We're a marine research institute with one ship, and we need a deep-sea remotely operated vehicle with two arms. Our scientists want to film, take samples and place instruments at 7,000 m. It's a single system, so one a year and no series after it. This is a premium product: bringing it home matters far more than saving on the build.

From the point below the ship it has to roam 200 m in any direction and swim at 1 knot. The ship's heave and the long cable mustn't drag it around while it works. When we call it in from its farthest point, I'd like it secured for the trip up within half an hour. Each arm should reach 1.7 m and lift 100 kg at that reach, and we want to bring back 100 kg of samples. If power or telemetry fails, nothing may drop off or run away. If it's ever cut loose, it must come up by itself and let us find it.

The ship is fixed. Its armoured cable is 44 mm across and brings 3 kV three-phase AC, fused at 20 A, plus optical fibres. Everything hangs from that cable under the stern A-frame, and stands on deck between dives. There we have 5.8 m of length, 2.9 m of width and 6 m of height, aerials included. The lifting gear is set up for 10 t in air. We service it ourselves at sea, so the electronics must come out without taking the whole thing apart. How you build it, and who makes what, is up to you.

## Design

## What 7,000 m of cable does to a small vehicle

At 7,000 m the sea presses with about 72 MPa. The cable is the second problem. Towed broadside at 1 knot (0.51 m/s), it drags with ½ × 1,025 × 1.2 × (7,000 × 0.044) × 0.51² ≈ 49 kN. Thrusters of a few kilonewtons can't move that.

| Layout | Result |
|---|---|
| Vehicle directly on the ship's cable | 49 kN of drag, and the ship's heave reaches it: out |
| Launcher as a cage round the vehicle | Four legs of 100 × 100 × 10 steel box, 2.1 m long, add about 240 kg before any floor: out |
| Launcher above, vehicle latched beneath | The vehicle's skids are the feet on deck: chosen |

The launcher hangs about 100 m above the bottom and takes the heave. A 250 m light tether then gives √(250² − 100²) = 229 m of level reach. Its drag at 1 knot, all broadside, is about 1.2 kN.

The tether drum could ride on the vehicle, but its 185 kg drive alone would need some 170 kg more foam. It goes in the launcher.

## Drum, sheaves and a tight tether

The drum has a 1,200 mm core, 900 mm wide. It holds 310 m of 29.5 mm tether in two and a half layers, so 13 turns stay on. At 3.3 rpm even the inner layer comes in at 0.21 m/s.

The tether passes a level wind and two sheaves that carry it on a diameter of 640 mm, and leaves plumb over the vehicle. The lower sheave is driven, and a roller presses the tether into it with 2 kN, so the turns stay tight when the vehicle pulls little.

The reducer rides on the drum's axle. An arm of 850 mm holds it through a link: 30 / 0.85 = 35 kN at stall. Frame misalignment therefore doesn't reach its bearings.

## A latch that can't let go under load

Springs push two dogs under a collar on the vehicle's probe; cylinders draw them back. With power lost, the latch stays shut. A ring hangs 5 mm below the collar into a groove in each dog, so a loaded dog can't be drawn. The winch must first haul the vehicle up 10 mm.

In air that haul would ask 4.42 t × 9.81 × 0.666 m ≈ 29 kN m, before friction, of a drive rated at 24 and 30 at peak, and with the dogs drawn the vehicle could fall. So a valve in each latch cylinder vents it until the sea presses with 2 bar, 20 m down: in air the springs keep the dogs shut.

At 2 g the vehicle with samples pulls 89 kN on about 1,190 mm² of dog: 75 MPa, where 316 yields at about 205. A pin at the stern runs up a vee and turns the vehicle in line. Rubber stops steady the latched float; steel rings round them take the launcher's weight on deck.

## Dry electronics, oil in the rest

Only electronics that need it stay at one atmosphere. Each barrel is 260 mm across with a 45 mm wall. At its seal seat the stress is 1.732 × 1.76 × 72 ≈ 220 MPa, and 274 MPa at a 90 MPa proof test. Aluminium 6061-T6 yields at 276 MPa, which leaves nothing; titanium grade 5 yields at 828 MPa.

Motors, transformers and junction boxes are oil-filled, with compensators that hold them slightly above sea pressure.

## Floating level, and floating home

Fifteen foam modules weigh 1,788 kg. At 530 kg/m³ that is 3.37 m³, which lifts 3.37 × (1,025 − 530) = 1.67 t net. The vehicle stays about 25 kg light. A 69 kg steel weight, 60 kg in water, hangs on a magnetic release that lets go on command, or 30 minutes after its supply fails. The vehicle is then 85 kg light; a weight of 31 kg would leave it about 50, less than the 60 kg that 100 kg of rock weighs in water. The vehicle's beacon and flasher have their own batteries.

## What each axis needs

Arm needs are for 100 kg, straight out and level.

| Axis | Needs | Has |
|---|---|---|
| Shoulder | 981 N × 1.80 m = 1.8 kN m, plus about 0.6 for the arm | 3.4 kN m; 40.6 kN × 0.108 m = 4.4 at full pressure |
| Elbow | 981 × 0.95 = 0.93 kN m, plus about 0.14 | 1.4 kN m |
| Wrist pitch / yaw | 0.46 / 0.33 kN m | 0.68 kN m each |
| Hand roll | 98 N m with the load 0.1 m off axis | 140 N m |
| Drum, vehicle in water | (1.2 tether + 0.7 hull) kN × 0.67 m = 1.3 kN m; the 10 mm haul, which squeezes four rubber stops by 14 mm, by estimate 12 kN × 0.67 m = 8 kN m | 24 kN m, 30 at peak |
| Thruster | 16 N m at 1,500 rpm = 2.5 kW | 16 N m, 30 at peak: no margin at full thrust, but 1 knot asks only 16 × 1.9 / 3.1 ≈ 10 |

Azimuth has 1.2 kN m and turns about a vertical axis, so it doesn't lift the load. The camera sits across its tilt axis, nearly balanced, on a 40 N m worm unit.

Four level thrusters, toed 30°, give 4 × 0.9 × cos 30° = 3.1 kN ahead. Six vertical ones give 5.4 kN. With a heavy load at full reach the vehicle stands on its skids and presses itself down.

## One system: cut, turn, weld

With one build, tooling has to stay small. Plate, box section and bar cover most pieces.

| Pieces | Material | Process and what it asks |
|---|---|---|
| Launcher frame, decks | steel S355 | sawn box, laser-cut plate, welded; flood holes in closed tubes |
| Docking cone | steel S355 | spun |
| Vehicle frame, decks | aluminium 6061-T6 | sawn, laser-cut, welded; large windows |
| Fairing, fins | aluminium 5052-H32 | laser-cut, rolled; small pressed corners where it curves both ways |
| Drum shell and flanges; bosses | 5052-H32; 6061-T6 | rolled, cut; turned |
| Probe, dogs, axles, guard tubes | stainless 316 | turned, milled, bent |
| Housings and caps | titanium grade 5 | sawn, milled, ground; turned |
| Arm links, fingers | titanium grade 2 | laser-cut and welded; milled |
| Propellers | aluminium A356 | investment-cast |
| Carriage, guide rollers, saddles | acetal | milled, turned, laser-cut; the carriage's slots allow for shrinkage |
| Runners | HDPE | sawn; one fixed screw, one in a slot |

Bought: foam, tether, transformers, pumps, valves, actuators, winch drive, slip ring, motors, cameras, lamps, sonars, gyros and connectors.

## Power, light and oil

The ship's cable ends in the launcher's termination box. One branch feeds the launcher's transformer; the other runs through slip ring and tether to the vehicle's. Each gives 500 V DC, 110 V AC and 24 V DC. An earth core runs through slip ring and tether.

The vehicle takes about 45 kW (pump 16.5, thrusters 25, lamps 3) and the launcher under 20. So the launcher's transformer is one of 25 kVA; the vehicle's size, 75 kVA, would weigh 0.2 t more. The fuses pass √3 × 3 kV × 20 A = 104 kVA.

Each valve pack has a pressure and a return hose, and each arm has seven hose bundles. Runs are tied every 300 mm, with chafe sleeves at edges.

## Building and opening it

1. Weld both frames, proof-load the launcher's, and paint them.
2. Fill and bleed thrusters; proof-test empty housings.
3. Fit probe, lift thrusters and float to the vehicle, then level thrusters, deck units, arms and basket.
4. Fit transformer, sheaves, drum and level wind to the launcher, then pump and housings; spool the tether.
5. Hold the dogs back, dock the vehicle, and fit latch springs and cylinders.
6. Screw on the fairing and pin the ship's cable.

For service, fairing panels unscrew, and a housing is unstrapped and taken out whole. Its electronics then slide out on the connector cap.

## Check against the brief

| Target | Verdict |
|---|---|
| 7,000 m | Barrel 3.8 and connector cap, by estimate, 2.8 times under yield; proof test to come. Many bought units, such as lamps, cameras, connectors and proximity switches, are listed without a depth, and must be ordered for this one |
| Roam 200 m | Met: 229 m with the tether taut |
| No dragging by heave or cable | Both end at the launcher; at 200 m out, 250 − 224 = 26 m of tether is still slack for the heave; to be tested |
| Back within 30 min | Hauling takes 250 m / 0.21 m/s ≈ 20 min at the slowest layer; the time to dock is to be tested |
| 1 knot | Hull ½ × 1,025 × 1.3 × 4 m² × 0.51² ≈ 0.7 kN, tether 1.2, against 3.1; thrust to be tested |
| Arms: 1.7 m, 100 kg | Met by reach (1.92 m) and torque; to be load-tested |
| 100 kg of samples | Basket designed for 1,000 N, but at 2 g the samples press with 100 × 9.81 × 2 = 1,962 N: not shown. Basket and bolts are to be worked out for that, then load-tested |
| 5.8 × 2.9 × 6 m | Met: 5.21 × 2.61 × 5.40 m, with screw heads and whip aerials. On deck it stands on skids only 1.98 m across, so it needs lashing points; their loads in a rolling sea are to be worked out |
| 10 t | **Missed**: the budget was 9.7 t, the estimate is 10.9 t; the ship is fixed, so box walls (all but the tow beams') and decks of half the thickness must take about 1.2 t out of the launcher. The 9.8 t that remain, with 100 kg of samples but without the cutter and rails named below, are to be weighed, and the strength at 2 g, with that of the threads in the thinner walls, is to be worked out anew |
| 44 mm cable, 3 kV, 20 A | Termination fits, and about 65 kW stays under the fuses; voltage drop to be tested |
| Safe when power or telemetry fails | Latch and drum brake hold, the arms' valves block, thrusters stop; to be tested. The drop weight does fall after 30 min, by intent: **missed**. Its timer must start when the tether parts, not when the supply fails; how the release senses that on its own battery is to be worked out |
| Surfaces when cut loose | With an empty basket, 85 kg light without the weight, against up to 45 kg of trailing tether: 40 kg of lift, to be tested. **Missed** with 100 kg of rock aboard (about 60 kg in water), since the 85 − 60 = 25 kg that remain don't lift that tether, or if the ship's cable parts, since the launcher then holds it down. A battery-powered cutter, fired by acoustic command, must free the vehicle from its tether, with foam to float the cutter and the housings' rails; the 25 kg then bring the rock up, to be tested. The cutter must act above the socket that carries the tether's pull, and its place there is to be worked out. Latched, it still sinks with the launcher, and floating both takes tonnes of foam: may we find them by transponder and grapple for them instead? |
| Found at the surface | Satellite beacon and flasher reach above the float; to be tested afloat |
| Service at sea | Each housing comes out singly, but weighs about 120 kg; the way past its neighbours is to be tested. **Missed**: nobody should carry that on a moving deck, so each needs a slide rail and lifting eyes for a hoist. How the rails lead out of the frame, and what holds the eyes on a barrel that mustn't be drilled, is to be worked out |

Weak spots, some still open:
- On deck the dogs come back only by hand, with the latch cylinders unbolted: can your crew work that way? The depth at which the cylinders' valves open is to be tested.
- Motor drivers run at an estimated 64 °C at depth, so for trials in warm water the controller limits thruster power. The temperature that their maker allows is still to be confirmed.
- The vehicle floats about 1° bow down, and by estimate up to 1° down to port, where the drop weight hangs, until trimmed at the quay.
- The arms must reach out ahead before they can slew, and the controller limits them near frame and camera. With the upper arm 40° from upright it lets them slew 25° inward, since the upper arm would meet the basket at 28°, and 40° outward, since it would meet the frame at about 46°. A level upper arm would meet the basket at about 9° already, so the lower the arm, the less the controller lets it slew inward. Beyond that the hand's yaw or the vehicle itself must turn.

The model below doesn't yet have the thinner frame, the cutter with its foam, the drop weight's new timer, the lashing points, or the housings' rails and eyes. I won't release it for lifting until the 1.2 t are out, the thinner frame is shown to bear 2 g and the latch valves are tested, nor for diving without the cutter, the timer, and the rails and eyes.

design.py (build123d, millimetres) builds the pieces and their assembly, and ends with product, the parts list, where each made piece names the folder of its shop programs. Its other words: bodies: what moves as one, the first standing still; joins: how the copies of a body hold; joints: a tree, each at 0 in the pose drawn; loops: pins that close a linkage; couples: gears, screws, belts and cables; springs: their two ends; cables: drawn only; order: each copy with the way it comes from, and how far; show: about six seconds of the product at work; stands: false if it is held, hung or bolted down; mounted: what a wall, door or bench holds; carries: the load of its use; yearly: how many are made in a year; spec: the ratings, loads, sizes and flows of such a product; drives: what moves each axis; tools: tool points with their payload; balances: it walks, flies, swims or balances; unit: two parts of one bought reducer or screw; tolerances: datums, sizes and fits that matter, by piece. Part 1 of 6:

FILE: design.py
"""Deep-sea ROV: the launcher, with the two-arm vehicle latched beneath it."""

import math
from functools import cache

from build123d import *


UP, DOWN, PORT, STARBOARD, AFT, AHEAD = (0, 0, 1), (0, 0, -1), (1, 0, 0), (-1, 0, 0), (0, 1, 0), (0, -1, 0)
SIDES = (1, -1)  # port, starboard
ON_BASE = (Align.CENTER, Align.CENTER, Align.MIN)
FLIP = Rot(180, 0, 0)


def at(x, y, z, up=UP, right=None):
    """A place whose z axis points up and whose x axis points right."""
    return Location(Plane((x, y, z), x_dir=right or (AFT if up[0] else PORT), z_dir=up))


def corners(x, y):
    return [(i * x, j * y) for i in SIDES for j in SIDES]


def circle_of(radius, count, first=0):
    return [tuple(Vector(radius, 0).rotate(Axis.Z, first + k * 360 / count))[:2] for k in range(count)]


# ---- Fasteners, all stainless A4, set with threadlocker
PITCH = {3: 0.5, 6: 1, 8: 1.25, 10: 1.5, 12: 1.75, 16: 2, 18: 2.5, 20: 2.5}
CLEARANCE = {3: 3.4, 6: 6.6, 8: 9, 10: 11, 12: 13.5, 16: 17.5, 20: 22}  # ISO 273 medium
HEXAGON = {6: (10, 4, 5.2), 8: (13, 5.3, 6.8), 10: (16, 6.4, 8.4), 12: (18, 7.5, 10.8), 16: (24, 10, 14.8), 20: (30, 12.5, 18)}  # flats, head, nut
SOCKET = {6: (10, 5), 8: (13, 6), 10: (16, 8)}  # ISO 4762 head, key
BUTTON = {10: (17.5, 5.5, 6)}  # ISO 7380 head, height, key
SUNK_HEAD = 22.4  # ISO 10642 M10
DOWEL_HOLE = {5: 4.98, 8: 7.98, 10: 9.98, 12: 11.97, 20: 19.97}  # reamed under size, for m6 pins to be pressed in
CONNECTOR_PITCH, CONNECTOR_L, CONNECTOR_STUD = 1.5, 52, 14
CONNECTORS = {"Output connector": (32, 41, 22), "Fibre penetrator": (16, 24, 11), "Connector": (16, 24, 14)}  # thread, flats, the sleeve's radius
FLOOD_D, FLOOD_END = 20, 25  # every closed tube floods, drains and is rinsed through a hole at each end
VENT_D, VENT_END, VENT_DROP = 8, 75, 7  # the decks cover the cross beams' upper flood holes, so their air leaves through the aft wall, just under the top one

# ---- Vehicle frame: welded aluminium
V_BOX = (80, 80, 10)  # width, height, wall
LIGHT_BOX = (*V_BOX[:2], 5)  # for the cross beams that carry little
V_BOW, V_STERN, V_HALF = -1400, 1500, 1000
V_LONG, V_MID = V_STERN - V_BOW, (V_STERN + V_BOW) / 2
RAIL_X = 950
RUNNER_H = 40
SKID_Z, GIRDER_Z, TOP_RAIL_Z = 80, 400, 1150  # middles of the three side rails
POST_YS = (-860, 880)
END_YS = (V_BOW + V_BOX[0] / 2, V_STERN - V_BOX[0] / 2)
TOWER_Y = 100  # outer faces of the two lift plates
RUNNER_SCREWS = (-1260, -420, 420, 1260)
SCREW_SLOT = 24  # cold and depth shrink polyethylene by 1 %: one screw locates each runner and rub strip, and the others stand in slots
RUNNER_GAP = 4  # each skid has two runners end to end, which fit on the mill
WEB_T, WEB_Z = 6, (60, 380)
WEB_WINDOW, WEB_PITCH, WEB_WINDOWS = (130, 140), 245, 9
STRIP, STRIP_Y, STRIP_Z, STRIP_SCREWS = (20, 2100, 50), -350, 410, (-900, 0, 900)
BOW_BAR_D, BOW_BAR_Z, BOW_BAR_R = 25, 560, 70
DECK_T, DECK_HALF = 15, 905
DECK_Z = SKID_Z + V_BOX[1] / 2 + DECK_T
DECK_WINDOWS = [(0, 1170, 760, 460), (800, -320, 460, 480), (800, 330, 460, 500), (620, 1300, 380, 200),  # x, y, wide, long, mirrored to starboard; the six vertical jets pass here
                (0, 620, 380, 340), (700, -730, 340, 140), (590, -1010, 560, 170), (660, 1010, 400, 130), (0, 190, 280, 220), (0, -160, 280, 180)]  # and these make it light
ODD_DECK_WINDOWS = [(-425, 500, 190, 400), (-60, -1010, 240, 170)]
TOP_DECK_T, LIP_Y, LIP_HALF = 12, -1560, 880
UNDER_Z = TOP_RAIL_Z + V_BOX[1] / 2
FLOAT_Z = UNDER_Z + TOP_DECK_T
TOP_DECK_WINDOWS = [(730, -305, 340, 330), (730, 330, 340, 360), (215, 1130, 340, 400), (540, -1220, 240, 160), (300, 480, 380, 620), (0, -980, 220, 120), (540, -990, 560, 150), (0, -460, 300, 260),
                    (380, -735, 300, 130), (810, 1080, 180, 260), (580, 0, 480, 90)]  # mirrored to starboard
RACK_T, RACK_X, RACK_Y = 10, 800, (-620, 760)
RACK_WINDOWS = [(-390, 300, 340, 200), (330, 330, 720, 260), (330, 960, 720, 180), (-390, 750, 180, 300)]  # y, z, long, high
TOWER_T, TOWER_HALF, TOWER_SHOULDER, TOWER_TOP = 15, 860, 650, 150
TOWER_WINDOWS = [(0, 330, 200, 440), *[(s * 500, 290, 520, 360) for s in SIDES]]  # x, z, wide, high
TOWER_WEB_X, TOWER_WEB_T = 125, 10  # two webs close the plates to a box, which takes the probe's loads fore and aft
STERN_PLATE_HALF, STERN_PLATE_Y = 380, 880
LIFT_PLATE, PROBE_BOLTS = (300, 240, 20), corners(80, 60)
TETHER_D, TETHER_HOLE = 29.5, 50
TETHER_SOCKET, SOCKET_BOLTS = [(15, 0), (60, 0), (60, 12), (36, 12), (36, 170), (22, 240), (15, 240)], [(-49, 0), (49, 0)]  # the tether pulls it against the lift plate
BASKET, BASKET_T, BASKET_BEND, BASKET_Z = (840, 460, 260), 5, 6, 55
BASKET_BOLTS, BASKET_BOLT_Z = (-380, -300, 300, 380), 102
LAMP_BAR, LAMP_RAIL_HALF, LAMP_RAIL_H, LAMP_RAIL_R, LAMP_RAIL_Y = 40, 750, 220, 120, -1510
MAST_D, MAST_X, MAST_LEAN, MAST_H = 40, -830, 20, 520
MAST_PAD = (100, 100, 12)
RECOVERY_PAD_X = 365  # flasher and beacon stand on the stern plate, and clear of the water when the vehicle floats
DROP_WEIGHT, DROP_SPOT, DROP_PILOT = (432, 60), (425, 510), (20, 10)  # with it the vehicle is 25 kg light at the surface, and without it 85, more than 100 kg of rock weighs in water
RELEASE, RELEASE_POLE = (120, 200), (70, 15)  # across and high; the pole's size and how far it stands below the deck

# ---- Float: modules of syntactic foam, which its maker casts and machines to these sizes
FLOAT_TOP = 2020
SLOT_HALF, BOW_R, FOAM_R, FOAM_GAP = 130, 300, 40, 5
BAY_Y, CORE_HALF = (-820, 500), 540
FLOAT_H, PLANK_H, PLANK_W, PLANK_R = FLOAT_TOP - FLOAT_Z, 360, 80, 10
BOW_RODS, CORE_RODS, STERN_RODS, PLANK_RODS = (330, 750), (260, 660), (700, 1300), (-600, 280)
BAY_BLOCK, BAY_BLOCK_SPOT, BAY_RODS = (360, 330), (725, -650), (-90, 90)  # with these two the float carries the vehicle level
TOWER_BLOCK_X, TOWER_ROD = 155, 250  # a block fills the room between the tower plates on each side
UNDER_BLOCK_H = 230  # this one hangs between two cross beams, on the aft core block's rods
ROD_HOLE, ROD_RECESS, FOAM_WASHER = 35, (90, 40), (80, 5, 21)  # the nuts lie sunk, so that nothing on the float can foul the launcher
ROD_LONG, ROD_SHORT, ROD_THROUGH = 840, 500, 1040

# ---- Thruster: oil-filled, direct drive; z runs from the mount's face toward the tail cap
MOUNT_T, MOUNT_REACH, MOUNT_FOOT, MOUNT_BEND = 8, 200, (220, 130), 12
MOUNT_BOLTS, SPOKE_W = [(x, z) for x in (-90, 90) for z in (40, 105)], 36
GUSSET_X, GUSSET_LUGS = 70, (168, 60)  # two gussets carry the thrust from the motor's seat to the foot
GUSSET = [(-192, 128), (-192, 14), (-178, 0), (25, 0), (25, 20, 10), (-170, 128, 10)]  # y, z
DUCT_R, DUCT_T, DUCT_L, RING_R = 154, 4, 140, 172
MOTOR_R, STATOR_R, MOTOR_SCREWS = 62, 50, circle_of(56, 3, 90)
NOSE_Z, TAIL_Z, CAP_Z, CAP_FLANGE = 14, 184, 224, 12  # faces of the housing, and of the cap
STACK_Z, STACK_L, ROTOR_R, AIR_GAP = 39, 110, 27, 0.8
NOSE_SEAL_Z, TAIL_SEAL_Z = 20, 177  # ISO 3601 grooves for O-rings 95 x 3
FRONT_BEARING, TAIL_BEARING, TAIL_BEARING_Z = (20, 28.6, 47, 14), (15, 21.4, 35, 11), 172  # 6204 and 6202: bore, inner ring, outside, width
CLIP_PLAY = 0.1  # two circlips locate the two 6204, on the shaft and in the nose
WAVE_WASHER = (34.6, 29, 0.4, 1.7)  # outside, inside, sheet, fitted height, 3.8 when free; the 6202 floats against it
LIP_SEAL, LIP_SEAL_Z, CONNECTOR_Z, TAIL_PASSAGES = (18, 35, 7), -30, 206, circle_of(33, 2, 90)
OIL_PLUG, OIL_PLUG_ANGLE, FILL_Z = (10, 1, 8), 30, 34  # DIN 906 M10 x 1: the air leaves by this plug in the tail
FILL_VALVE = (12, 2, 7, 20)  # flats, the hexagon's two faces, the cap's end; once the plug is in, oil is pumped through this check valve until it has lifted the bias piston 21
BIAS_SPRING = (33, 3, 37, 58)  # outside, wire, fitted, free: it holds the oil 0.4 bar above the sea, and 0.25 at 7,000 m
BIAS_PISTON = [(0, 250), (33, 250, 3), (33, 264), (17.5, 264), (17, 263.5), (17, 253), (0, 253)]
PROP_HUB, PROP_Z, PROP_PITCH, DRIVE_PIN = (30, 44), -78, 150, (5, 40)  # it takes about 16 N m at 1,500 rpm and gives 0.9 kN
PROP_WEB, PROP_SEAT, PROP_THREAD = 6, 16, (10, 18.5)  # the nut clamps the hub's web on the shaft's shoulder
BLADE = [(24, 44, 9), (60, 66, 7), (100, 84, 5), (130, 78, 4), (146, 50, 3)]  # radius, chord, thickness
THRUSTER_NOSE = [(17.5, -29.5), (18, -30), (30, -30), (41, -10), (41, 0), (62, 0), (62, 14), (49.95, 14), (49.95, 18), (47.5, 18), (47.5, 22), (49.95, 22), (49.95, 25), (49, 26),
                 (24, 26), (23.5, 25.5), (23.5, 15.9), (24.75, 15.9), (24.75, 14.05), (23.5, 14.05), (23.5, -14), (19, -14), (19, -16), (12, -16), (12, -23), (17.5, -23)]  # radius, z
THRUSTER_HOUSING = [(50, 15), (51, 14), (62, 14), (62, 184), (51, 184), (50, 183), (50, 168), (47.5, 168), (47.5, 149), (50, 149)]
THRUSTER_TAIL = [(17.51, 170.5), (18, 170), (49, 170), (49.95, 171), (49.95, 175), (47.5, 175), (47.5, 179), (49.95, 179), (49.95, 184), (62, 184), (62, 224), (44, 224), (44, 192),
                 (14, 192), (14, 184.7), (17.51, 184.7)]
THRUSTER_CAP = [(50.5, 224), (62, 224), (62, 236), (49, 236), (49, 295, 30), (4, 295), (4, 290), (17, 290), (17, 280), (40, 280), (40, 225.6), (50.5, 225.6)]  # a third figure rounds that corner
THRUSTER_SHAFT = [(0, -94), (4, -94), (5, -93), (5, -72), (7.5, -72), (7.98, -71.5), (7.98, -34), (9, -31), (9, -18), (9.5, -18), (10.005, -17.5), (10.005, -15.35), (9.5, -15.35), (9.5, -14.05),
                  (10.005, -14.05), (10.005, 14), (14, 14), (14, 38), (11.98, 38), (11.98, 151.5), (11.5, 152), (10, 152), (10, 172), (7.505, 172), (7.505, 182.5), (7, 183),
                  (0, 183)]  # it steps up from the propeller to the seal's track, and again to the k5 bearing seats
LIFT_X, LIFT_Z, STERN_LIFT_X = 730, 1720, 200  # the six vertical thrusters
DRIVE_SPOTS, DRIVE_TOE = ((400, -430), (520, 1130)), 30  # the four level ones

# ---- Arm: in each link z runs toward the hand and x along the hinge
ARM_X, ARM_Y, ARM_BEAM_Y = 620, -1260, -1150  # each arm stands between the bow beam and a beam of its own
SHOULDER_OUT, UPPER_L, FORE_L, WRIST_L, GRIP_L = 120, 850, 480, 130, 340
UPPER_TILT, ELBOW_FOLD = 15, 160  # as stowed
SHOULDER_RANGE, ELBOW_RANGE = (10, 130), (-108, 162)  # from upright, and from straight
WORK_TILT, SLEW_TILT, WORK_FOLD = 65, 40, 80  # reached out ahead of the bow; it swings over the basket with the upper arm higher
SLEW_RANGES = {"port": [-25, 40], "starboard": [-40, 25]}  # at SLEW_TILT the upper arm would meet the basket 28 degrees inward, and the frame about 46 outward; level it would meet the basket at about 9, and the controller allows it less
ARM_T, ARM_WEB_T, UPPER_GAP, FORE_GAP = 10, 6, 180, 130
UPPER_DEEP, UPPER_WEB, FORE_WEB = (50, 85, 70), (120, 740), (140, 370)  # half depths at shoulder, belly and elbow; the webs' ends
AZIMUTH, AZIMUTH_BOLTS = (100, 130, 85, 20), corners(30, 60)  # radius and height of case and output
TURRET_T, TURRET_GAP, TURRET_LONG, SHOULDER_DROP = 20, 112, 170, 15
TURRET_CHEEK = [(60, 0, 3), (60, 35, 20), (-70, 90, 60), (-165, 45, 50), (-200, -145, 28), (-125, -145, 28), (-88, -70, 40), (-88, 0, 8)]  # it hangs down ahead of the actuator
CRANK, CRANK_ANGLE, ROD_PIN_Z = 110, 67, 530  # the cylinder's rear pin lies so far from the shoulder, so far below level
RAM, RAM_CLOSED, RAM_STROKE = (50, 30, 60), 425, 220  # bore, rod, tube
PIN_D, BUSH_D, EYE_R, PIN_WASHER = 25, 30, 25, (30, 2.5)  # ISO 7093 M10
TURRET_BOSS = (60, 12)  # carries the shoulder's bush out to the upper arm
ARM_BUSH = [(12.5, -1.2), (13, -1.7), (19, -1.7), (19, 0), (14.95, 0), (14.95, 30.5), (14.5, 31.5), (13, 31.5), (12.5, 31)]
ELBOW, ELBOW_BOLTS, TONGUE, TONGUE_BOLTS = (65, 62), circle_of(35, 4, 45), (90, 136), [(y, z) for y in (-25, 25) for z in (90, 122)]  # radii of case and output
WRIST, WRIST_BOLTS, WRIST_FLANGE, FLANGE_BOLTS = (48, 46), circle_of(26, 4, 45), (128, 10), corners(56, 56)
YOKE_Z, YOKE_DEEP, ROLL_BOLTS = 70, 110, corners(35, 22)
ELBOW_DOWELS, TONGUE_DOWELS, WRIST_DOWELS = circle_of(35, 2), [(-33, 106), (33, 106)], circle_of(26, 2)  # they locate each actuator and carry its torque
ARM_DOWEL, DOWEL_SOCKET, SHIM = (10, 24), (DOWEL_HOLE[10], 16), 1  # an actuator goes into its fork with a shim's room at each side
PULL_THREAD = (6, 10)  # ISO 8733: each of these dowels is drawn by the thread in its outer end
ELBOW_W, WRIST_W = UPPER_GAP - 2 * SHIM, FORE_GAP - 2 * SHIM
ROLL_R, ROLL_Z, HAND_Z, HAND_BLOCK = 55, 165, 180, (30.6, 96, 38)
JAW_CHEEK, CHEEK_SCREWS, JAW_PIVOT, JAW_PIN = (8, 104, 86), [(-32, 200), (32, 200)], (38, 250), (14, 243)
FINGER_T, FINGER_SLOT, JAW_STROKE = 30, (13, 276), 12.7  # the stroke opens the jaw 99
FINGER_BUSH = (12, 14, 8)  # bore, outside, long; one is pressed into each side of the fork
JAW_TONGUE, JAW_EYE, JAW_EYE_Y = (12, 52, 32), (10, 8.1), 13.6  # each finger's pin runs in a closed eye
FINGER = [(5, 234, 6), (52, 234, 12), (52, 290, 30), (14, 362, 5), (0.5, 362, 3), (0.5, 322, 3), (18, 300, 10), (18, 270, 10), (5, 256, 6)]  # y, z, radius

# ---- Camera on its pan and tilt units
PAN_SPOT, ROTATOR, ROTATOR_BOLTS = (0, -1130), (55, 130, 35, 15), [(-25, 0), (25, 0)]
PAN_T, PAN_BEND, PAN_W, PAN_DROP, PAN_OUT = 10, 15, 120, 250, 190
MAIN_CAMERA = (170, 395, 130)  # across, long, stand

# ---- One-atmosphere housing for 7,000 m: barrel and caps are of forged and annealed Ti-6Al-4V, and are proof-tested empty
BARREL, BARREL_SEAT, CAP_SCREWS = (260, 45, 600), (170.8, 32), circle_of(115, 4, 45)  # across, wall, long
SEAT_LEAD = (1.6, 4.4)  # ISO 3601-2 lead-in of 20 degrees, which opens wider than the O-rings
CAP_T, CAP_SPIGOT, CAP_SEALS, BACK_UP = 45, 30, (-8.3, -20.3), (163, 3.85, 1.7)  # ISO 3601 grooves for O-rings 163 x 5, each with a back-up ring on its dry side
END_CAP = [(0, -30), (84, -30), (85.35, -27.5), (85.35, -25.3), (81.5, -25.3), (81.5, -17), (85.35, -17), (85.35, -13.3), (81.5, -13.3), (81.5, -5), (85.35, -5), (85.35, 0),
           (130, 0), (130, 42), (127, 45), (0, 45)]
CAP_CONNECTORS, TRAY_SCREWS = circle_of(52, 3, 90), [(-40, 20), (40, 20)]
TRAY, TRAY_T, TRAY_BEND, TRAY_LIP, TRAY_Y = (150, 525), 3, 4, 36, -3
BOARD, BOARD_HOLES, BOARD_Z, STANDOFF_H = (100, 120, 1.6), corners(44, 54), -135, 10
BOARD_INLET, BOARD_SIGNALS, BOARD_OUTLETS = (-22, 53), (44, -44), [(x, -53) for x in (-27, -9, 9, 27)]  # the first pin of each connector
MODULE, MODULE_Z = (120, 260, 50), -385
MODULE_SCREWS, MODULE_THREAD = [(0, y) for y in (-100, 0, 100)], (6, 19)  # they clamp plunger bar, tray, module and cold plate together
COLD_W, COLD_R, GAP_PAD_T = 110, 84.2, 1  # the cold plate leads the drivers' 340 W through a pad into the barrel
PLUNGER_BAR, PLUNGER_SPOTS, PLUNGER = (40, 240, 20), [(0, -50), (0, 50)], (16, 70, 8)  # thread, body, pin; two of them press the pad on the bore as the depth shrinks it
TRAY_WINGS, TRAY_WINDOW = (168.6, 260), (0, -227, 100, 44)  # beside the module the tray's edges rest in the bore; the leads pass the window
SADDLE, SADDLE_AXIS, SADDLE_BOLT_X, SADDLE_YS = (380, 25, 140), 170, 168, (-170, 170)
STRAP, STRAP_BEND, LINER = (40, 4), 10, (3, 0.5)  # the rubber liner's thickness and squeeze

# ---- Probe and latch
PROBE_Z, LATCH_Z = FLOAT_TOP + LIFT_PLATE[2], 2330  # the probe's foot, the latch deck's top
PROBE_FOOT = [(20, 0), (124, 0), (125, 1), (125, 24), (124, 25), (55, 25), (55, 142), (47, 150), (34.95, 150), (34.95, 164), (34, 165), (20, 165)]
PROBE_WAIST = (275, 350.1, 55)  # from the shoulder that the throat centres to the collar that the dogs carry, and its radius
COLLAR_R, LOCK_DEPTH = 72, 5  # the lock ring hangs so far below the collar, behind a toe on each dog: a dog that carries load can't be drawn
HAUL = 10  # to free the dogs the winch lifts the vehicle so far, onto the stop rings
PROBE = [(20, 166), (35, 166), (35, 151), (36, 150), (47, 150), (55, 158), (55, 250), (80, 260), (80, PROBE_WAIST[0]), (PROBE_WAIST[2], PROBE_WAIST[0]), (PROBE_WAIST[2], PROBE_WAIST[1]),
         (COLLAR_R, PROBE_WAIST[1]), (COLLAR_R, 358), (64, 358), (64, 389), (46, 420), (31, 420), (30, 419), (30, 370), (20, 370)]
LOCK_RING = [(COLLAR_R + 0.1, PROBE_WAIST[1] - LOCK_DEPTH), (79, PROBE_WAIST[1] - LOCK_DEPTH), (80, 346), (80, 362), (66, 386), (64.1, 386), (64.1, 358), (COLLAR_R + 0.1, 358)]
BEND_LIMITER = [(15, 370), (29.9, 370), (29.9, 420), (45, 420), (45, 430), (24, 580), (17, 680), (15, 680)]
PROBE_FLANGE, LATCH_DECK, LATCH_MOUTH = 25, (1100, 340, 25), 100
THROAT = [(83, -0.5), (82, -1.5), (82, -48, 300), (96, -93), (99, -93), (99.8, -92), (99.8, -0.5)]  # with the cone it is a bell mouth of radius 300 for the tether
CONE, CONE_T = [(106, 2), (118, 2, 10), (137, 142, 50), (212, 242, 298), (323, 267.5)], 4  # its middle, down from the latch deck
RIB_T, RIB_Y, RIB_NOTCH, RIB_WINDOW = 20, 140, (100, 90), (330, 120, 260, 100)
DOG, DOG_X, DOG_LEAD, DOG_TRAVEL = (180, 100, 60), 58, 8, 30  # while the vehicle is out they are held back, clear of throat and tether
DOG_GROOVE = (69.5, 83.5, LOCK_DEPTH + 1)  # radii about the probe, and depth: it takes the lock ring
SWITCH_PITCH, SWITCH_OVERLAP = 40, 3  # the inner switch finds metal only in the last 3 of opening, and the outer one in the last 3 of shutting
DOG_POCKET = (SWITCH_PITCH + DOG_TRAVEL - 2 * SWITCH_OVERLAP, 30, 10)  # in between, both look into this pocket
GUIDE, GUIDE_X, GUIDE_BOLTS, GUIDE_PLAY = (120, 180, 80), 160, corners(38, 71), 0.5
LATCH_SPRING = (44, 5, 120, 145)  # outside, wire, fitted, free
LATCH_RAM = (170, 90, 60)
HEADING_Y, HEADING_Z, HEADING_TOP = STERN_PLATE_Y + V_BOX[0] / 2, 2300, 2380  # a pin on this post runs up a vee and turns the vehicle in line, from 15 degrees off
HEADING_PIN = [(0, -79.5), (19, -79.5), (19.9, -78.5), (19.9, 0), (30, 0), (30, 127), (27, 130), (0, 130)]
VEE, VEE_T = [(31, 2350, 30), (31, 2270, 40), (270, 2040, 5), (300, 2040, 5), (300, 2100, 40), (150, 2570, 10)], 20  # x, z
SWITCH_LUG, HEADING_GAP = (70, 50, 15), 2  # the pin slides past its switch, whose face lies behind the vee's flank; the dogs are let go only when it finds the pin

SKIN, SEAM = 4, 2
SKIRT_Z, CROWN_Z, SHOULDER_R = 2410, 3990, 350
SKIN_H = CROWN_Z - SKIRT_Z
L_HALF, NOSE_Y, STERN_Y = 1300, -2340, 2860
PLAN = [(720, NOSE_Y, 370), (L_HALF, -1360, 700), (L_HALF, 1020, 1500), (850, STERN_Y, 0)]  # the port side's corners and their radii
CORNERS = [(0, NOSE_Y), *[p[:2] for p in PLAN]]
TURNS = [(Vector(b) - Vector(a)).get_angle(Vector(c) - Vector(b)) for a, b, c in zip(CORNERS, CORNERS[1:], CORNERS[2:])]  # of the plan, at each corner
SETBACKS = [radius * math.tan(math.radians(turn / 2)) for (_, _, radius), turn in zip(PLAN, TURNS)]
FORE_SEAM_Y = PLAN[1][1] + SETBACKS[1] + SEAM / 2
FRONT_HALF, AFT_SEAM_Y = PLAN[0][0] - SETBACKS[0] - SEAM / 2, PLAN[2][1] - SETBACKS[2] - SEAM / 2  # seams where the flats end; cheeks and tails are welded up and ground flush
FRONT_WINDOW, SENSOR_X, SENSOR_Y, SENSOR_SLOT = (-420, 3470, 120, 110), 410, -2250, (150, 14, 62)  # the slots' width, and their ends in degrees up the shoulder
FLASHER_SLOT = (90, 26, 54)
CHEEK_SLOTS = {0: (3370, (24, 42, 58)), 1: (2880, (320, 15, 26))}  # in each corner of the cheek: z; height, and ends in degrees round the corner
SIDE_WINDOWS = [(-755, 2960, 80, 340), (-680, 2840, 230, 100), (390, 2990, 150, 130), (-625, 2530, 280, 100), (0, 2655, 70, 44), (340, 2655, 70, 44)]  # y, z, long, high
SHOULDER_HOLES, SHOULDER_HOLE = (-450, -120, 700), (50, 18, 26)
TAIL_WINDOW = (260, 3000, 140, 140)  # aft of the first post
TRANSOM_WINDOWS = [(0, 3200, 900, 900)]
ROOF_SCREW_YS = (-1050, -200, 700, 1000, 1900, 2700)
PANEL_SCREW_ZS, PANEL_POST, PANEL_POST_TOP = (2700, 3500), (60, 60, 10), CROWN_Z - SHOULDER_R
POST_STATIONS = {"front": (315,), "cheek": (330, 860), "side": (340, 2060), "tail": (300, 1250)}  # along each flat of the plan
KNEE_T, ROOF_TAB, ROOF_TAB_IN = 8, (60, 60, 10), 390  # knees tie the side and tail posts to the roof rails, and tabs on them take the panels' top edges
KNEE = [(16, 3520, 3), (16, 3660, 10), (360, 3984, 10), (420, 3984, 10), (590, 3836, 10), (745, 3836, 3), (745, 3770, 10), (52, 3520, 10)]  # inboard of the skin's outside, z
AFT_KNEE = [(16, 3520, 3), (16, 3690, 10), (235, 3690, 10), (235, 3836, 3), (355, 3836, 3), (355, 3600, 60), (52, 3520, 10)]  # it passes under the fin, to the fin's bearer
SHELF, SHELF_Y = (960, 250, 10), -2205
FIN_X, FIN_T = 800, 15
FIN = [(1400, 3700, 20), (1400, 4020, 100), (2000, 5010, 250), (2460, 5160, 350), (STERN_Y, 4990, 150), (STERN_Y, 3700, 20)]
ROOF_HALF = FIN_X + FIN_T
FIN_BOLTS = [(y, z) for y in (1500, 1850, 2780) for z in (-35, 35)]  # z from the bearer's middle
WING_Y, WING_Z, WING_T, WING_LIP, WING_BEND, WING_BOLT_DROP = (2000, 2760), 4760, 6, 90, 9, 60
WING_BOLT_YS, STRUT_X, STRUT_Y, STRUT_D = (2100, 2660), 400, 2300, 40
RAIL_D, RAIL_R = 25, 60
HIGH_RAIL, LOW_RAIL = (560, -1860, -2180, 450), (330, -1960, 110)  # half width, feet, front, height; half width, feet, height
STAY = [(-1700, 0), (-1700, 60), (-1790, 330), (HIGH_RAIL[1] + RAIL_D / 2, 330)]  # y, z: it props each leg of the high rail
RAIL_PLATE, RAIL_PLATE_T = [(590, -1650, 3), (590, -1870, 30), (515, -1985, 20)], 15  # under the skin, it takes the rails' bolts
RAIL_PLATE_WINDOWS = [(s * 260, -1805, 440, 190) for s in SIDES]

# ---- Launcher's frame: welded steel
BEAM, POST, BRACE, BEARER = (100, 150, 10), (100, 100, 10), (80, 80, 6), (150, 150, 10)
TRUSS_X, L_BOW, L_STERN = 600, -2100, STERN_Y - SKIN
L_DECK_T, L_UNDER_Z = 12, 2570
L_DECK_Z, SILL_Z = L_UNDER_Z + L_DECK_T, L_UNDER_Z - BEAM[1] / 2
ROOF_Z = CROWN_Z - SKIN
EAVES_Z, ROOF_RAIL_Z = ROOF_Z - BEAM[1], ROOF_Z - BEAM[1] / 2
L_POST_YS, BRACE_LEAN, BRACE_FOOT = (-1600, -325, 950, L_STERN - POST[0] / 2), 30, 130
TOP_BOW, NOSE_DECK_Y, SIDE_DECK_Y = L_POST_YS[0] - POST[0] / 2, -1650, 2330
LOW_BEAM_YS, TOW_BEAM_YS = (-2050, L_POST_YS[0], -800, *L_POST_YS[2:]), (100, 500)
OUTRIGGER_YS, OUTRIGGER_L, BEARER_Y = (-1200, -100, 950), 530, 1430
MID_DECK, STERN_DECK = (1280, 580, 600), (1280, 390, 2500)  # wide, long, y
SIDE_DECK_WINDOWS, NOSE_DECK_WINDOWS, DECK_INSET = [(820, 1750, 200, 700), (950, 430, 200, 240)], [(440, -1740, 160, 110)], 8
FORE_LEG, AFT_LEG = (TRUSS_X, -950), (880, OUTRIGGER_YS[-1])  # x, y, under a sill and an outrigger: the dock legs bear on the float close to the vehicle's posts
LEG_PAD, BUFFER, BUFFER_SQUEEZE, BUFFER_STUD = (140, 140, 20), (75, 70), 4, 12  # the latched float presses the four rubber stops in
STOP_RING = (120, 10, BUFFER[1] - BUFFER_SQUEEZE - HAUL)  # across, wall, long: the hard stop for the winch's pull, and for the launcher's weight on deck
DOCK_TILT, DOCK_VIEW_Z = 20, 2340  # the docking camera and its lamp look down, tilted toward the probe's way in
CAMERA_LUG = [(80, L_UNDER_Z - DOCK_VIEW_Z, 3), (55, -40, 20)]  # y, z from the camera's foot
GUARD_D, GUARD_WALL, GUARD_R, GUARD_X, GUARD_Z = 50, 5, 100, 1200, 2050
GUARD = [(620, -2200, L_UNDER_Z), (620, -2200, 2385), (950, -1750, 2320), (GUARD_X, -1200, GUARD_Z), (GUARD_X, 980, GUARD_Z), (1000, 1950, GUARD_Z), (1000, 1950, L_UNDER_Z)]
HANGER_Y, HANGER = -1090, (60, 20)
GUARD_FLOOD_D = 20  # the guards are flooded and rinsed through the decks, at both ends
SONAR_PLATE, SONAR_PLATE_T, SONAR_PLATE_WINDOWS = (-950, 900), 6, [(-10, 2400, 560, 240), (590, 2400, 500, 240)]
TOW_T, TOW_GAP, TOW_Z, TOW_R = 25, 110, 4200, 110
TOW_Y = sum(TOW_BEAM_YS) / 2
TOW_PIN = [(0, -15), (54, -15), (55, -14), (55, 0), (39.9, 0), (39.9, 158.3), (38, 160.3), (0, 160.3)]
TOW_KEEPER, ROOF_HATCH, PRIMARY_D = (110, 10), (320, 560), 44

# ---- Tether winch
DRUM_Y, DRUM_Z, DRUM_R, DRUM_W, DRUM_T = 1750, 3170, 600, 900, 30
FLANGE_R, FLANGE_T, FLANGE_WINDOWS = 720, 20, (280, 380)
WOUND_R, LAYER_RISE = 681, 26  # 310 m of tether lie in two layers and a half; 13 turns stay on when 250 m are out
STUB_BOLTS, STUB_DOWELS, STUB_DOWEL = circle_of(95, 6), circle_of(95, 6, 30), (20, 50)  # the dowels carry the torque
DRUM_BOSS = [(23, -40), (129, -40), (130, -39), (130, 0), (49.97, 0), (49.97, 5), (49, 6), (23, 6)]  # both are welded in on one mandrel, which keeps their spigots in line
ENTRY_W, ENTRY_ANGLES = 40, (270, 302)  # the tether dips through this notch in the shell's port edge
RAMP, RAMP_T, RAMP_R = [(1, 594), (310, 594), (310, 200)], 10, 295  # and follows a ramp on the flange to its cleat
CLEAT, CLEAT_X = (110, 80, 50), 330
STUB = [(20, 7), (50, 7), (50, 0.5), (50.5, 0), (119, 0), (120, 1), (120, 24), (119, 25), (76, 25), (76, 35), (65, 35), (65, 205), (60.3, 205), (60.3, 225), (65, 225), (65, 293), (63, 295),
        (20, 295)]
STUB_R, STUB_SHOULDER = STUB[10]
STUB_X, STUB_FLANGE, STUB_KEY, STUB_KEY_Z = DRUM_W / 2 + FLANGE_T, 25, (32, 18, 56), 65  # DIN 6885 A
SPLINE, SPLINE_Z = (2, 63, 20), (STUB[-4][1], STUB[-1][1])  # module, teeth, pressure angle
BLOCK, BLOCK_FOOT, BLOCK_BOLT_Y, BLOCK_PAD = (70, 320, 110), 30, 130, (100, 340, 25)
DRUM_BEAM_Z = DRUM_Z - BLOCK[2] - BLOCK_PAD[2] - BEAM[1] / 2
DRIVE_PLATE_T, DRIVE_PLATE_R, DRIVE_PLATE_BORE = 20, 215, 190  # reducer and slip ring ride on the stubs, and only a link keeps each from turning
TORQUE_ARM, TORQUE_TILT, TORQUE_EYE_R, TORQUE_CLAMPS = 850, 5, 45, [(700, 0), (770, 0)]  # the drive plate reaches aft as the reducer's torque arm; two holes hold it on the mill
TORQUE_LINK, TORQUE_LUG_W, LINK_HOLE = (160, 64, 10), 140, 20.5  # centres, wide, thick: it pulls with 35 kN at stall
SWIVEL = (20, 42, 25, 16)  # ISO 12240-1 GEH 20 spherical plain bearing: bore, outside, widths of ball and ring
DRIVE_PAD, TIE_LINK = (25, 200, BEAM[1]), (16, 42, 20)  # the slip ring's link: bore, eye, width
HUB_COLLAR, HUB_SCREW_Z, HUB_SCREW_ANGLES = 50, -36, (-50, 40)  # each hub reaches onto the plain stub, where two set screws keep it
DRIVE_BOLTS = circle_of(182, 12)
SLIP_RING_BOLTS = DRIVE_BOLTS[::4]
CHAIN_PITCH, CHAIN_LINKS, TEETH, CHAIN_X, ROLLER_D = 25.4, 106, 25, -525, 15.88  # ISO 606 16B-1
CHAIN_RUN, CHAIN_SLACK = (CHAIN_LINKS - TEETH) / 2, 2  # pitches in each run; the sprockets stand so much closer than a taut chain lets them
CHAIN_SPAN, PITCH_R = CHAIN_RUN * CHAIN_PITCH - CHAIN_SLACK, CHAIN_PITCH / 2 / math.sin(math.pi / TEETH)
WIND_Y, WIND_LEAD, WIND_TRAVEL = 780, 30, 435
WIND_Z = DRUM_Z + math.sqrt(CHAIN_SPAN ** 2 - (DRUM_Y - WIND_Y) ** 2)
WIND_X, BAR_D, BAR_SLOT, BAR_OFFSET = 570, 40, (41, 44), 150  # the nut sets the carriage's height; the bars run in slots, since cold and depth shrink acetal by 0.6 %
CARRIAGE, NUT_D, NUT_BOLTS = (130, 145, 440), 90, [(0, -62), (0, 62)]
ROLLER_PLATE, ROLLER_SCREWS, FIRST_ROLLER = (180, 200, 20), corners(50, 32), (46, 62)
ROLLER_ARC, ROLLER_STEP = 555, 6.4  # three rollers a side stand on this radius, so many degrees apart, and turn the tether on a radius of 600
ROLLER_SPOTS = [(FIRST_ROLLER[0] + ROLLER_ARC - x, FIRST_ROLLER[1] - y) for k in range(3) for x, y in circle_of(ROLLER_ARC, 1, k * ROLLER_STEP)]
ROLLER_BEAM_Y = -725  # a fixed set of rollers here leads the tether square into the nose sheave
GUIDE_ROLLER = [(20, 0.5), (29, 0.5), (30, 1.5), (30, 92.5), (29, 93.5), (20, 93.5)]
ROLLER_POST = [(8.75, -8), (27, -8), (28, -7), (28, 0), (19.85, 0), (19.85, 93.5), (19.35, 94), (8.75, 94)]
SHAFT_D, SHAFT_KEY, BUSH_BOLTS = 40, (12, 8, 50), circle_of(72, 3)  # DIN 6885 A
SHEAVE_JOURNAL, BUSH_WALL = 60, 10  # the nose sheave bears 90 kN at stall, which is 75 MPa at its shaft's pin hole
SHEAVE_R, SHEAVE_CHEEK_R, SHEAVE_GAP, SHEAVE_T = 320, 350, 48, 6  # the tether's middle runs on the first radius
RIM_R, LINER_TOP, GROOVE_R, GROOVE_FLANK = 295, 325, 15, 20  # the liner's vee grips the tether
PINCH_ROLLER, PINCH_ANGLE, PINCH_ARM, PINCH_X = (200, 40), 45, 200, 150  # it presses the tether into the exit sheave with 2 kN, so that the drum's turns stay tight
PINCH_BRACKET = [(-150, L_UNDER_Z, 3), (150, L_UNDER_Z, 3), (204, 2900, 100), (204, 3040, 70), (54, 3040, 70)]
SHEAVE_HUB, SHEAVE_PIN, SHEAVE_PIN_Z = [(30, -54), (31, -55), (49, -55), (50, -54), (50, 54), (49, 55), (31, 55), (30, 54)], (12, 100), 44
EXIT_SHEAVE = (-SHEAVE_R, 2800)  # y, z: the tether leaves it plumb over the probe
SHEAVE_GUARD, SHEAVE_GUARD_GAP, SHEAVE_GUARD_ANGLE = (20, 190), 3, -10  # where the tether leaves, this bar keeps it in the groove when it goes slack
NOSE_SHEAVE = (-1230, EXIT_SHEAVE[1] + 2 * SHEAVE_R)
SPINE_X, SPINE_T = 60, 15
SPINE = [(-1650, L_UNDER_Z, 5), (-130, L_UNDER_Z, 5), (-130, 2920, 80), (-1130, 3570, 100), (-1400, 3570, 100), (-1650, 2900, 100)]
SPINE_WINDOWS = [(-1180, 2850, 640, 360), (-640, 2800, 240, 240)]
SHEAVE_SHAFT, SHEAVE_KEY_Z = [(0, -90), (29, -90), (29.98, -89), (29.98, 88), (29, 89), (19.98, 89, 1), (19.98, 159), (19, 160), (0, 160)], 125  # it steps down for the motor

# ---- Bought units: the thread and the tapped holes in the foot of each, which stands on z = 0
SMALL_FOOT = (8, [(-28, 0), (28, 0)])
FEET = {**dict.fromkeys(("Transformer", "Launcher transformer"), (12, corners(200, 250))), "Pump unit": (12, corners(250, 120)), "Valve pack": (10, [(-90, -80), (90, 80)]), "Termination box": (10, [(-100, -80), (100, 80)]),
        "Junction box": (10, corners(150, 220)), "Compensator": (8, [(0, -60), (0, 60)]), "Profiler": (12, corners(280, 100)), "Side-scan array": (10, [(-500, 0), (0, 0), (500, 0)]),
        "Azimuth case": (12, corners(70, 40)), "Latch cylinder": (12, corners(60, 32)), "Rotator case": SMALL_FOOT, "Gyro": (8, corners(50, 50)), "Weight release": (8, [(0, -48), (0, 48)]),
        "Anode": (12, [(-70, 0), (70, 0)]), "Large compensator": (12, corners(70, 70)), "Tensioner": (12, corners(35, 35)), "Tether cleat": (10, [(-35, 0), (35, 0)]),
        **dict.fromkeys(("Lamp", "Camera", "Obstacle sonar", "Transponder", "Altimeter", "CTD probe", "Strobe", "Flasher", "Beacon", "Satellite beacon"), SMALL_FOOT)}
LAMP, CAMERA = (120, 150, 100), (110, 240, 170)  # across, long, stand
ARM_BASES = [at(s * ARM_X, ARM_Y, DECK_Z) for s in SIDES]
DECK_UNITS = [("Transformer", at(0, 50, DECK_Z)), ("Pump unit", at(0, 620, DECK_Z)), ("Termination box", at(0, -430, DECK_Z)), *[("Valve pack", at(s * 170, -690, DECK_Z)) for s in SIDES]]
DECK_COMPENSATORS = [("Large compensator", at(s * 425, 150, DECK_Z)) for s in SIDES]
DECK_GYRO, DECK_RELEASE = ("Gyro", at(-430, -330, DECK_Z)), ("Weight release", at(*DROP_SPOT, DECK_Z))
DECK_ANODES, ANODE = [("Anode", at(s * 450, -620, DECK_Z)) for s in SIDES], (200, 60, 35)
DECK_EARTHS = [at(230, -420, DECK_Z, right=STARBOARD), at(340, -320, DECK_Z, right=STARBOARD)]  # earth bolts; each lug points along x
MID_EARTH, NOSE_EARTH, RING_EARTH = at(300, 700, L_DECK_Z, right=STARBOARD), at(380, -1912, L_DECK_Z, right=STARBOARD), at(-1000, 1480, L_DECK_Z, right=AFT)
TERMINATION_EARTH = at(-260, 840, L_DECK_Z, right=AHEAD)
DECK_HOUSINGS = [at(590, 950, DECK_Z), at(-590, 950, DECK_Z), at(-60, -1080, DECK_Z, right=AFT)]  # clear of the jets
PAN_BASE = at(*PAN_SPOT, UNDER_Z, DOWN)
HANGING_UNITS = [*[("Camera", at(x, -1480, UNDER_Z, DOWN, STARBOARD)) for x in (-400, -110, 440)], ("Camera", at(0, 1370, UNDER_Z, DOWN)), ("CTD probe", at(160, 1375, UNDER_Z, DOWN)),
                 ("Altimeter", at(-160, 1375, UNDER_Z, DOWN))]
STANDING_UNITS = [*[("Lamp", at(s * 560, -1515, FLOAT_Z)) for s in SIDES], ("Obstacle sonar", at(0, -1240, FLOAT_Z)), ("Transponder", at(470, 1370, FLOAT_Z)), ("Strobe", at(-470, 1370, FLOAT_Z))]
RECOVERY_Y = STERN_PLATE_Y - TOWER_T + MAST_PAD[1] / 2
RECOVERY_UNITS = [(name, at(s * RECOVERY_PAD_X, RECOVERY_Y, FLOAT_Z + TOWER_SHOULDER + MAST_PAD[2])) for s, name in zip(SIDES, ("Satellite beacon", "Flasher"))]
RAIL_LAMPS = [("Lamp", at(x, LAMP_RAIL_Y, FLOAT_Z + LAMP_RAIL_H + LAMP_BAR / 2)) for x in (-590, -270, 20, 390)]
RACK_UNITS = {s: [("Junction box", at(s * RACK_X, -390, 750, (s, 0, 0), (0, s, 0))), *[("Compensator", at(s * RACK_X, y, 680, (s, 0, 0), (0, s, 0))) for y in (80, 330, 580)]] for s in SIDES}
NOSE_UNITS = [("Altimeter", at(400, -2200, L_UNDER_Z, DOWN)), ("CTD probe", at(-460, -1900, L_UNDER_Z, DOWN))]
NOSE_TRANSFORMER, NOSE_GYRO = ("Launcher transformer", at(0, -1980, L_DECK_Z)), ("Gyro", at(-450, -2180, L_DECK_Z))
SIDE_UNITS = {s: [*units, ("Large compensator", at(s * 880, -1380, L_DECK_Z)), ("Compensator", at(s * 790, 2200, L_DECK_Z, right=STARBOARD))] for s, units in
              ((1, [("Pump unit", at(960, -650, L_DECK_Z, right=AFT)), ("Valve pack", at(900, 1220, L_DECK_Z))]), (-1, [("Compensator", at(-890, 1200, L_DECK_Z, right=AFT))]))}
SIDE_HOUSINGS = {1: [at(950, 430, L_DECK_Z)], -1: [at(-950, 430, L_DECK_Z), at(-950, -650, L_DECK_Z)]}
MID_UNITS = [("Junction box", at(0, MID_DECK[2], L_DECK_Z)), ("Termination box", at(-420, 720, L_DECK_Z, right=AFT)), ("Compensator", at(460, 650, L_DECK_Z, right=STARBOARD))]
DOCK_VIEW = Rot(-DOCK_TILT, 0, 0) * at(0, 0, 0, STARBOARD, AHEAD)
DOCK_UNITS = [(name, Pos(x, MID_DECK[2], DOCK_VIEW_Z) * DOCK_VIEW) for name, x in (("Lamp", -250), ("Camera", CAMERA[2]))]
STERN_UNITS = [("Profiler", at(0, STERN_DECK[2], L_UNDER_Z, DOWN)), *[("Anode", at(s * 450, STERN_DECK[2], L_DECK_Z, right=AFT)) for s in SIDES]]
SHELF_Z = PANEL_POST_TOP + SHELF[2]
SHELF_UNITS = [("Obstacle sonar", at(-SENSOR_X, SENSOR_Y, SHELF_Z)), ("Flasher", at(0, SENSOR_Y, SHELF_Z)), ("Transponder", at(SENSOR_X, SENSOR_Y, SHELF_Z)),
               ("Camera", at(FRONT_WINDOW[0], -2130, PANEL_POST_TOP, DOWN, STARBOARD))]

SIDE_SCANS = {s: ("Side-scan array", at(s * (GUARD_X + SONAR_PLATE_T / 2), 300, 2180, (s, 0, 0))) for s in SIDES}
BEACONS = {s: ("Beacon", at(s * FIN_X, 2230, 4950, (-s, 0, 0), (0, -s, 0))) for s in SIDES}
LATCH_SIDES = [at(0, 0, LATCH_Z, right=(s, 0, 0)) for s in SIDES]
LATCH_RAM_SPOT = Pos(DOG_X + DOG[0] + LATCH_SPRING[2] + LATCH_RAM[0] / 2, 0, 0)
PINCH_SPOT = at(PINCH_X, *EXIT_SHEAVE, PORT) * Rot(0, 0, PINCH_ANGLE) * Pos(SHEAVE_R + (TETHER_D + PINCH_ROLLER[0]) / 2, -PINCH_ARM) * FLIP
SHEAVE_GUARD_SPOT = at(PINCH_X, *EXIT_SHEAVE, PORT) * Rot(0, 0, SHEAVE_GUARD_ANGLE) * Pos(SHEAVE_CHEEK_R + SHEAVE_GUARD_GAP + SHEAVE_GUARD[0] / 2, 0) * FLIP
TETHER_EXIT = (0, 0, SHEAVE_GUARD_SPOT.position.Z)
CLEAT_SPOT = Pos(CLEAT_X, 0) * FLIP  # on the inner face of the drum's port flange

# ---- Thrusters' places: the mount's foot lies at -y
LIFT_THRUSTERS = [*[at(s * LIFT_X, e * (TOWER_Y + MOUNT_REACH), LIFT_Z, UP, (e, 0, 0)) for s in SIDES for e in (-1, 1)], *[at(s * STERN_LIFT_X, STERN_PLATE_Y + MOUNT_REACH, LIFT_Z) for s in SIDES]]
DRIVE_THRUSTERS = [Pos(s * x, y, UNDER_Z - MOUNT_REACH) * Rot(0, 0, 180 + s * e * DRIVE_TOE) * Rot(-90, 0, 0) for (x, y), e in zip(DRIVE_SPOTS, (-1, 1)) for s in SIDES]
MOUNT_SEATS = [at(x, -MOUNT_REACH, z, AFT) for x, z in MOUNT_BOLTS]  # where its bolts enter the frame


# ======== Features that many pieces share ========
def outline(plane, points):
    """A sketch through the points; a third figure rounds that corner."""
    with BuildSketch(plane) as sketch:
        Polygon(*[p[:2] for p in points], align=None)
        for u, v, radius in [p for p in points if len(p) > 2 and p[2]]:
            fillet(sketch.vertices().sort_by_distance((u, v, 0))[0], radius)
    return sketch.sketch


def turned(profile):
    """Revolves a (radius, z) profile about z."""
    revolve(outline(Plane.XZ, profile), Axis.Z)


def ring(outer, inner, z0, z1, place=Location(), mode=Mode.ADD):
    """A cylinder or tube on the z axis of the place, by its radii and ends."""
    with BuildSketch(Plane(place).offset(z0)) as sketch:
        Circle(outer)
        if inner:
            Circle(inner, mode=Mode.SUBTRACT)
    extrude(sketch.sketch, z1 - z0, mode=mode)


def windows(plane, rows, radius=30):
    """A sketch of round-cornered windows, each (u, v, wide, high)."""
    with BuildSketch(plane) as sketch:
        for u, v, wide, high in rows:
            with Locations((u, v)):
                RectangleRounded(wide, high, min(radius, wide / 2 - 1, high / 2 - 1))
    return sketch.sketch


def cut_through(sketch, reach=2000):
    extrude(sketch, reach, both=True, mode=Mode.SUBTRACT)


def holes(places, d, depth):
    """Plain holes, each down the z axis of its place."""
    with Locations(*places):
        Cylinder(d / 2, depth, align=(Align.CENTER, Align.CENTER, Align.MAX), mode=Mode.SUBTRACT)


def blind_threads(places, d, depth):
    """Tapped holes, drilled three pitches deeper than their thread."""
    core, floor = (d - PITCH[d]) / 2, -depth - 3 * PITCH[d]
    hole = Solid.revolve(outline(Plane.XZ, [(0, 0), (d / 2, 0), (d / 2, -depth), (core, -depth), (core, floor), (0, floor - 0.6 * core)]).face(), 360, Axis.Z)
    with Locations(*places):
        add(hole, mode=Mode.SUBTRACT)


def spots(place, points):
    return [place * Pos(*p) for p in points]


def unit_holes(origin, units, depth):
    """Bolt holes for bought units in the plate that lies at origin."""
    for name, place in units:
        thread, feet = FEET[name]
        holes(spots(origin.inverse() * place, feet), CLEARANCE[thread], depth)


def box_tube(section, axis, length):
    """A length of box section about the origin; its width lies level, or along x if it stands."""
    wide, high, wall = section
    with BuildSketch({"X": Plane.YZ, "Y": Plane.XZ, "Z": Plane.XY}[axis]) as sketch:
        RectangleRounded(wide, high, wall + 2)
        RectangleRounded(wide - 2 * wall, high - 2 * wall, 2, mode=Mode.SUBTRACT)
    extrude(sketch.sketch, length / 2, both=True)


def member(section, axis, length, spare=0):
    """A frame tube whose ends are welded shut, with a hole through both walls at each end; spare is left on each end for a mitre."""
    with BuildPart() as tube:
        box_tube(section, axis, length + 2 * spare)
        for along in (FLOOD_END - length / 2, length / 2 - FLOOD_END):
            seat = {"X": Pos(along, 0, section[1] / 2), "Y": Pos(0, along, section[1] / 2), "Z": at(section[0] / 2, 0, along, PORT)}[axis]
            holes([seat], FLOOD_D, max(section))
    return tube.part


def bent(points, radius, d, wall=0, square=False):
    """Bar or round tube along straights through the points, with bends of one radius."""
    with BuildPart() as stock:
        with BuildLine() as path:
            FilletPolyline(*points, radius=radius)
        with BuildSketch(Plane(points[0], x_dir=AFT if square else None, z_dir=Vector(points[1]) - Vector(points[0]))):
            RectangleRounded(d, d, 2) if square else Circle(d / 2)
            if wall:
                Circle(d / 2 - wall, mode=Mode.SUBTRACT)
        sweep(path=path.line)
    return stock.part


def fold_line(points, thick, radius=0):
    """The middle of a bent sheet; radius is the inside one, unless a point's third figure rounds the middle there."""
    with BuildLine(mode=Mode.PRIVATE) as middle:
        FilletPolyline(*[p[:2] for p in points], radius=[p[2] if len(p) > 2 else radius + thick / 2 for p in points[1:-1]])
    return middle.wire()


def folded(plane, points, thick, radius=0):
    """The section of a bent sheet whose middle runs through the points."""
    with BuildSketch(plane) as sketch:
        trace(fold_line(points, thick, radius), line_width=thick)
    return sketch.sketch


def rolled(radius, thick, width):
    """A strip rolled into a ring of that inside radius, its seam welded."""
    with BuildPart() as shell:
        ring(radius + thick, radius, 0, width)
    return shell.part


def keyway(place, key, radius):
    """A DIN 6885 seat, 0.6 of the key deep, on the +x side of a shaft along z."""
    wide, high, long = key
    with BuildSketch(Plane(place * at(radius - 0.6 * high, 0, 0, PORT, UP))) as seat:
        SlotOverall(long, wide)
    extrude(seat.sketch, high, mode=Mode.SUBTRACT)


def keyed_bore(radius, key):
    """The bore of a hub on z, with its keyway toward +x."""
    with BuildSketch() as bore:
        Circle(radius)
        Rectangle(radius + 0.4 * key[1] + 0.2, key[0], align=(Align.MIN, Align.CENTER))
    return bore.sketch


def spline(play=0):
    """The section of the drum's involute spline, with a tooth toward +x."""
    module, teeth, pressure = SPLINE
    pitch_r = module * teeth / 2
    root, tip, base = pitch_r - 1.25 * module + play, pitch_r + module + play, pitch_r * math.cos(math.radians(pressure))

    def involute(r):
        return math.tan(math.acos(base / r)) - math.acos(base / r)

    def flank(r, side):
        return Vector(r, 0).rotate(Axis.Z, side * math.degrees(math.pi / 2 / teeth + play / pitch_r + involute(pitch_r) - involute(r)))

    with BuildSketch(mode=Mode.PRIVATE) as tooth:
        with BuildLine():
            for s in SIDES:
                ThreePointArc(*[flank(r, s) for r in (root - 0.5, pitch_r, tip + 0.5)])
            for r in (root - 0.5, tip + 0.5):
                Line(flank(r, 1), flank(r, -1))
        make_face()
    with BuildSketch() as section:
        Circle(root)
        with PolarLocations(0, teeth):
            add(tooth.sketch)
    return section.sketch


# ======== Standard parts ========
def hexagon(flats, z0, z1):
    with BuildSketch(Plane.XY.offset(z0)) as sketch:
        RegularPolygon(flats / 2, 6, major_radius=False)
    return extrude(sketch.sketch, z1 - z0, mode=Mode.PRIVATE)


def make_hex_bolt(d, length):
    with BuildPart() as bolt:
        add(hexagon(HEXAGON[d][0], 0, HEXAGON[d][1]))
        ring(d / 2, 0, -length, 0)
    return bolt.part


def make_cap_screw(d, length):
    head, key = SOCKET[d]
    with BuildPart() as screw:
        turned([(0, -length), (d / 2, -length), (d / 2, 0), (head / 2, 0), (head / 2, d), (0, d)])
        add(hexagon(key, 0.45 * d, d), mode=Mode.SUBTRACT)
    return screw.part


def make_button_screw(d, length):
    head, high, key = BUTTON[d]
    with BuildPart() as screw:
        turned([(0, -length), (d / 2, -length), (d / 2, 0), (head / 2, 0), (head / 2, 0.3 * high), (0.38 * head, 0.7 * high), (0.22 * head, high), (0, high)])
        add(hexagon(key, 0.4 * high, high), mode=Mode.SUBTRACT)
    return screw.part


def make_sunk_screw(d, length):
    with BuildPart() as screw:
        turned([(0, -length), (d / 2, -length), (d / 2, (d - SUNK_HEAD) / 2), (SUNK_HEAD / 2, 0), (0, 0)])
        add(hexagon(6, -4.4, 0), mode=Mode.SUBTRACT)
    return screw.part


def make_pan_screw(d, length):
    with BuildPart() as screw:
        turned([(0, -length), (d / 2, -length), (d / 2, 0), (2.8, 0), (2.8, 1.4), (1.6, 2.4), (0, 2.4)])
    return screw.part


def make_nut(d):
    with BuildPart() as nut:
        add(hexagon(HEXAGON[d][0], 0, HEXAGON[d][2]))
        Hole(d / 2)
    return nut.part


def make_lock_nut(d):
    with BuildPart() as nut:
        add(make_nut(d))
        ring(0.7 * d, d / 2, 0, 1.2 * d)
    return nut.part


def make_tie_rod(length):
    with BuildPart() as rod:
        ring(10, 0, -length, 0)
    return rod.part
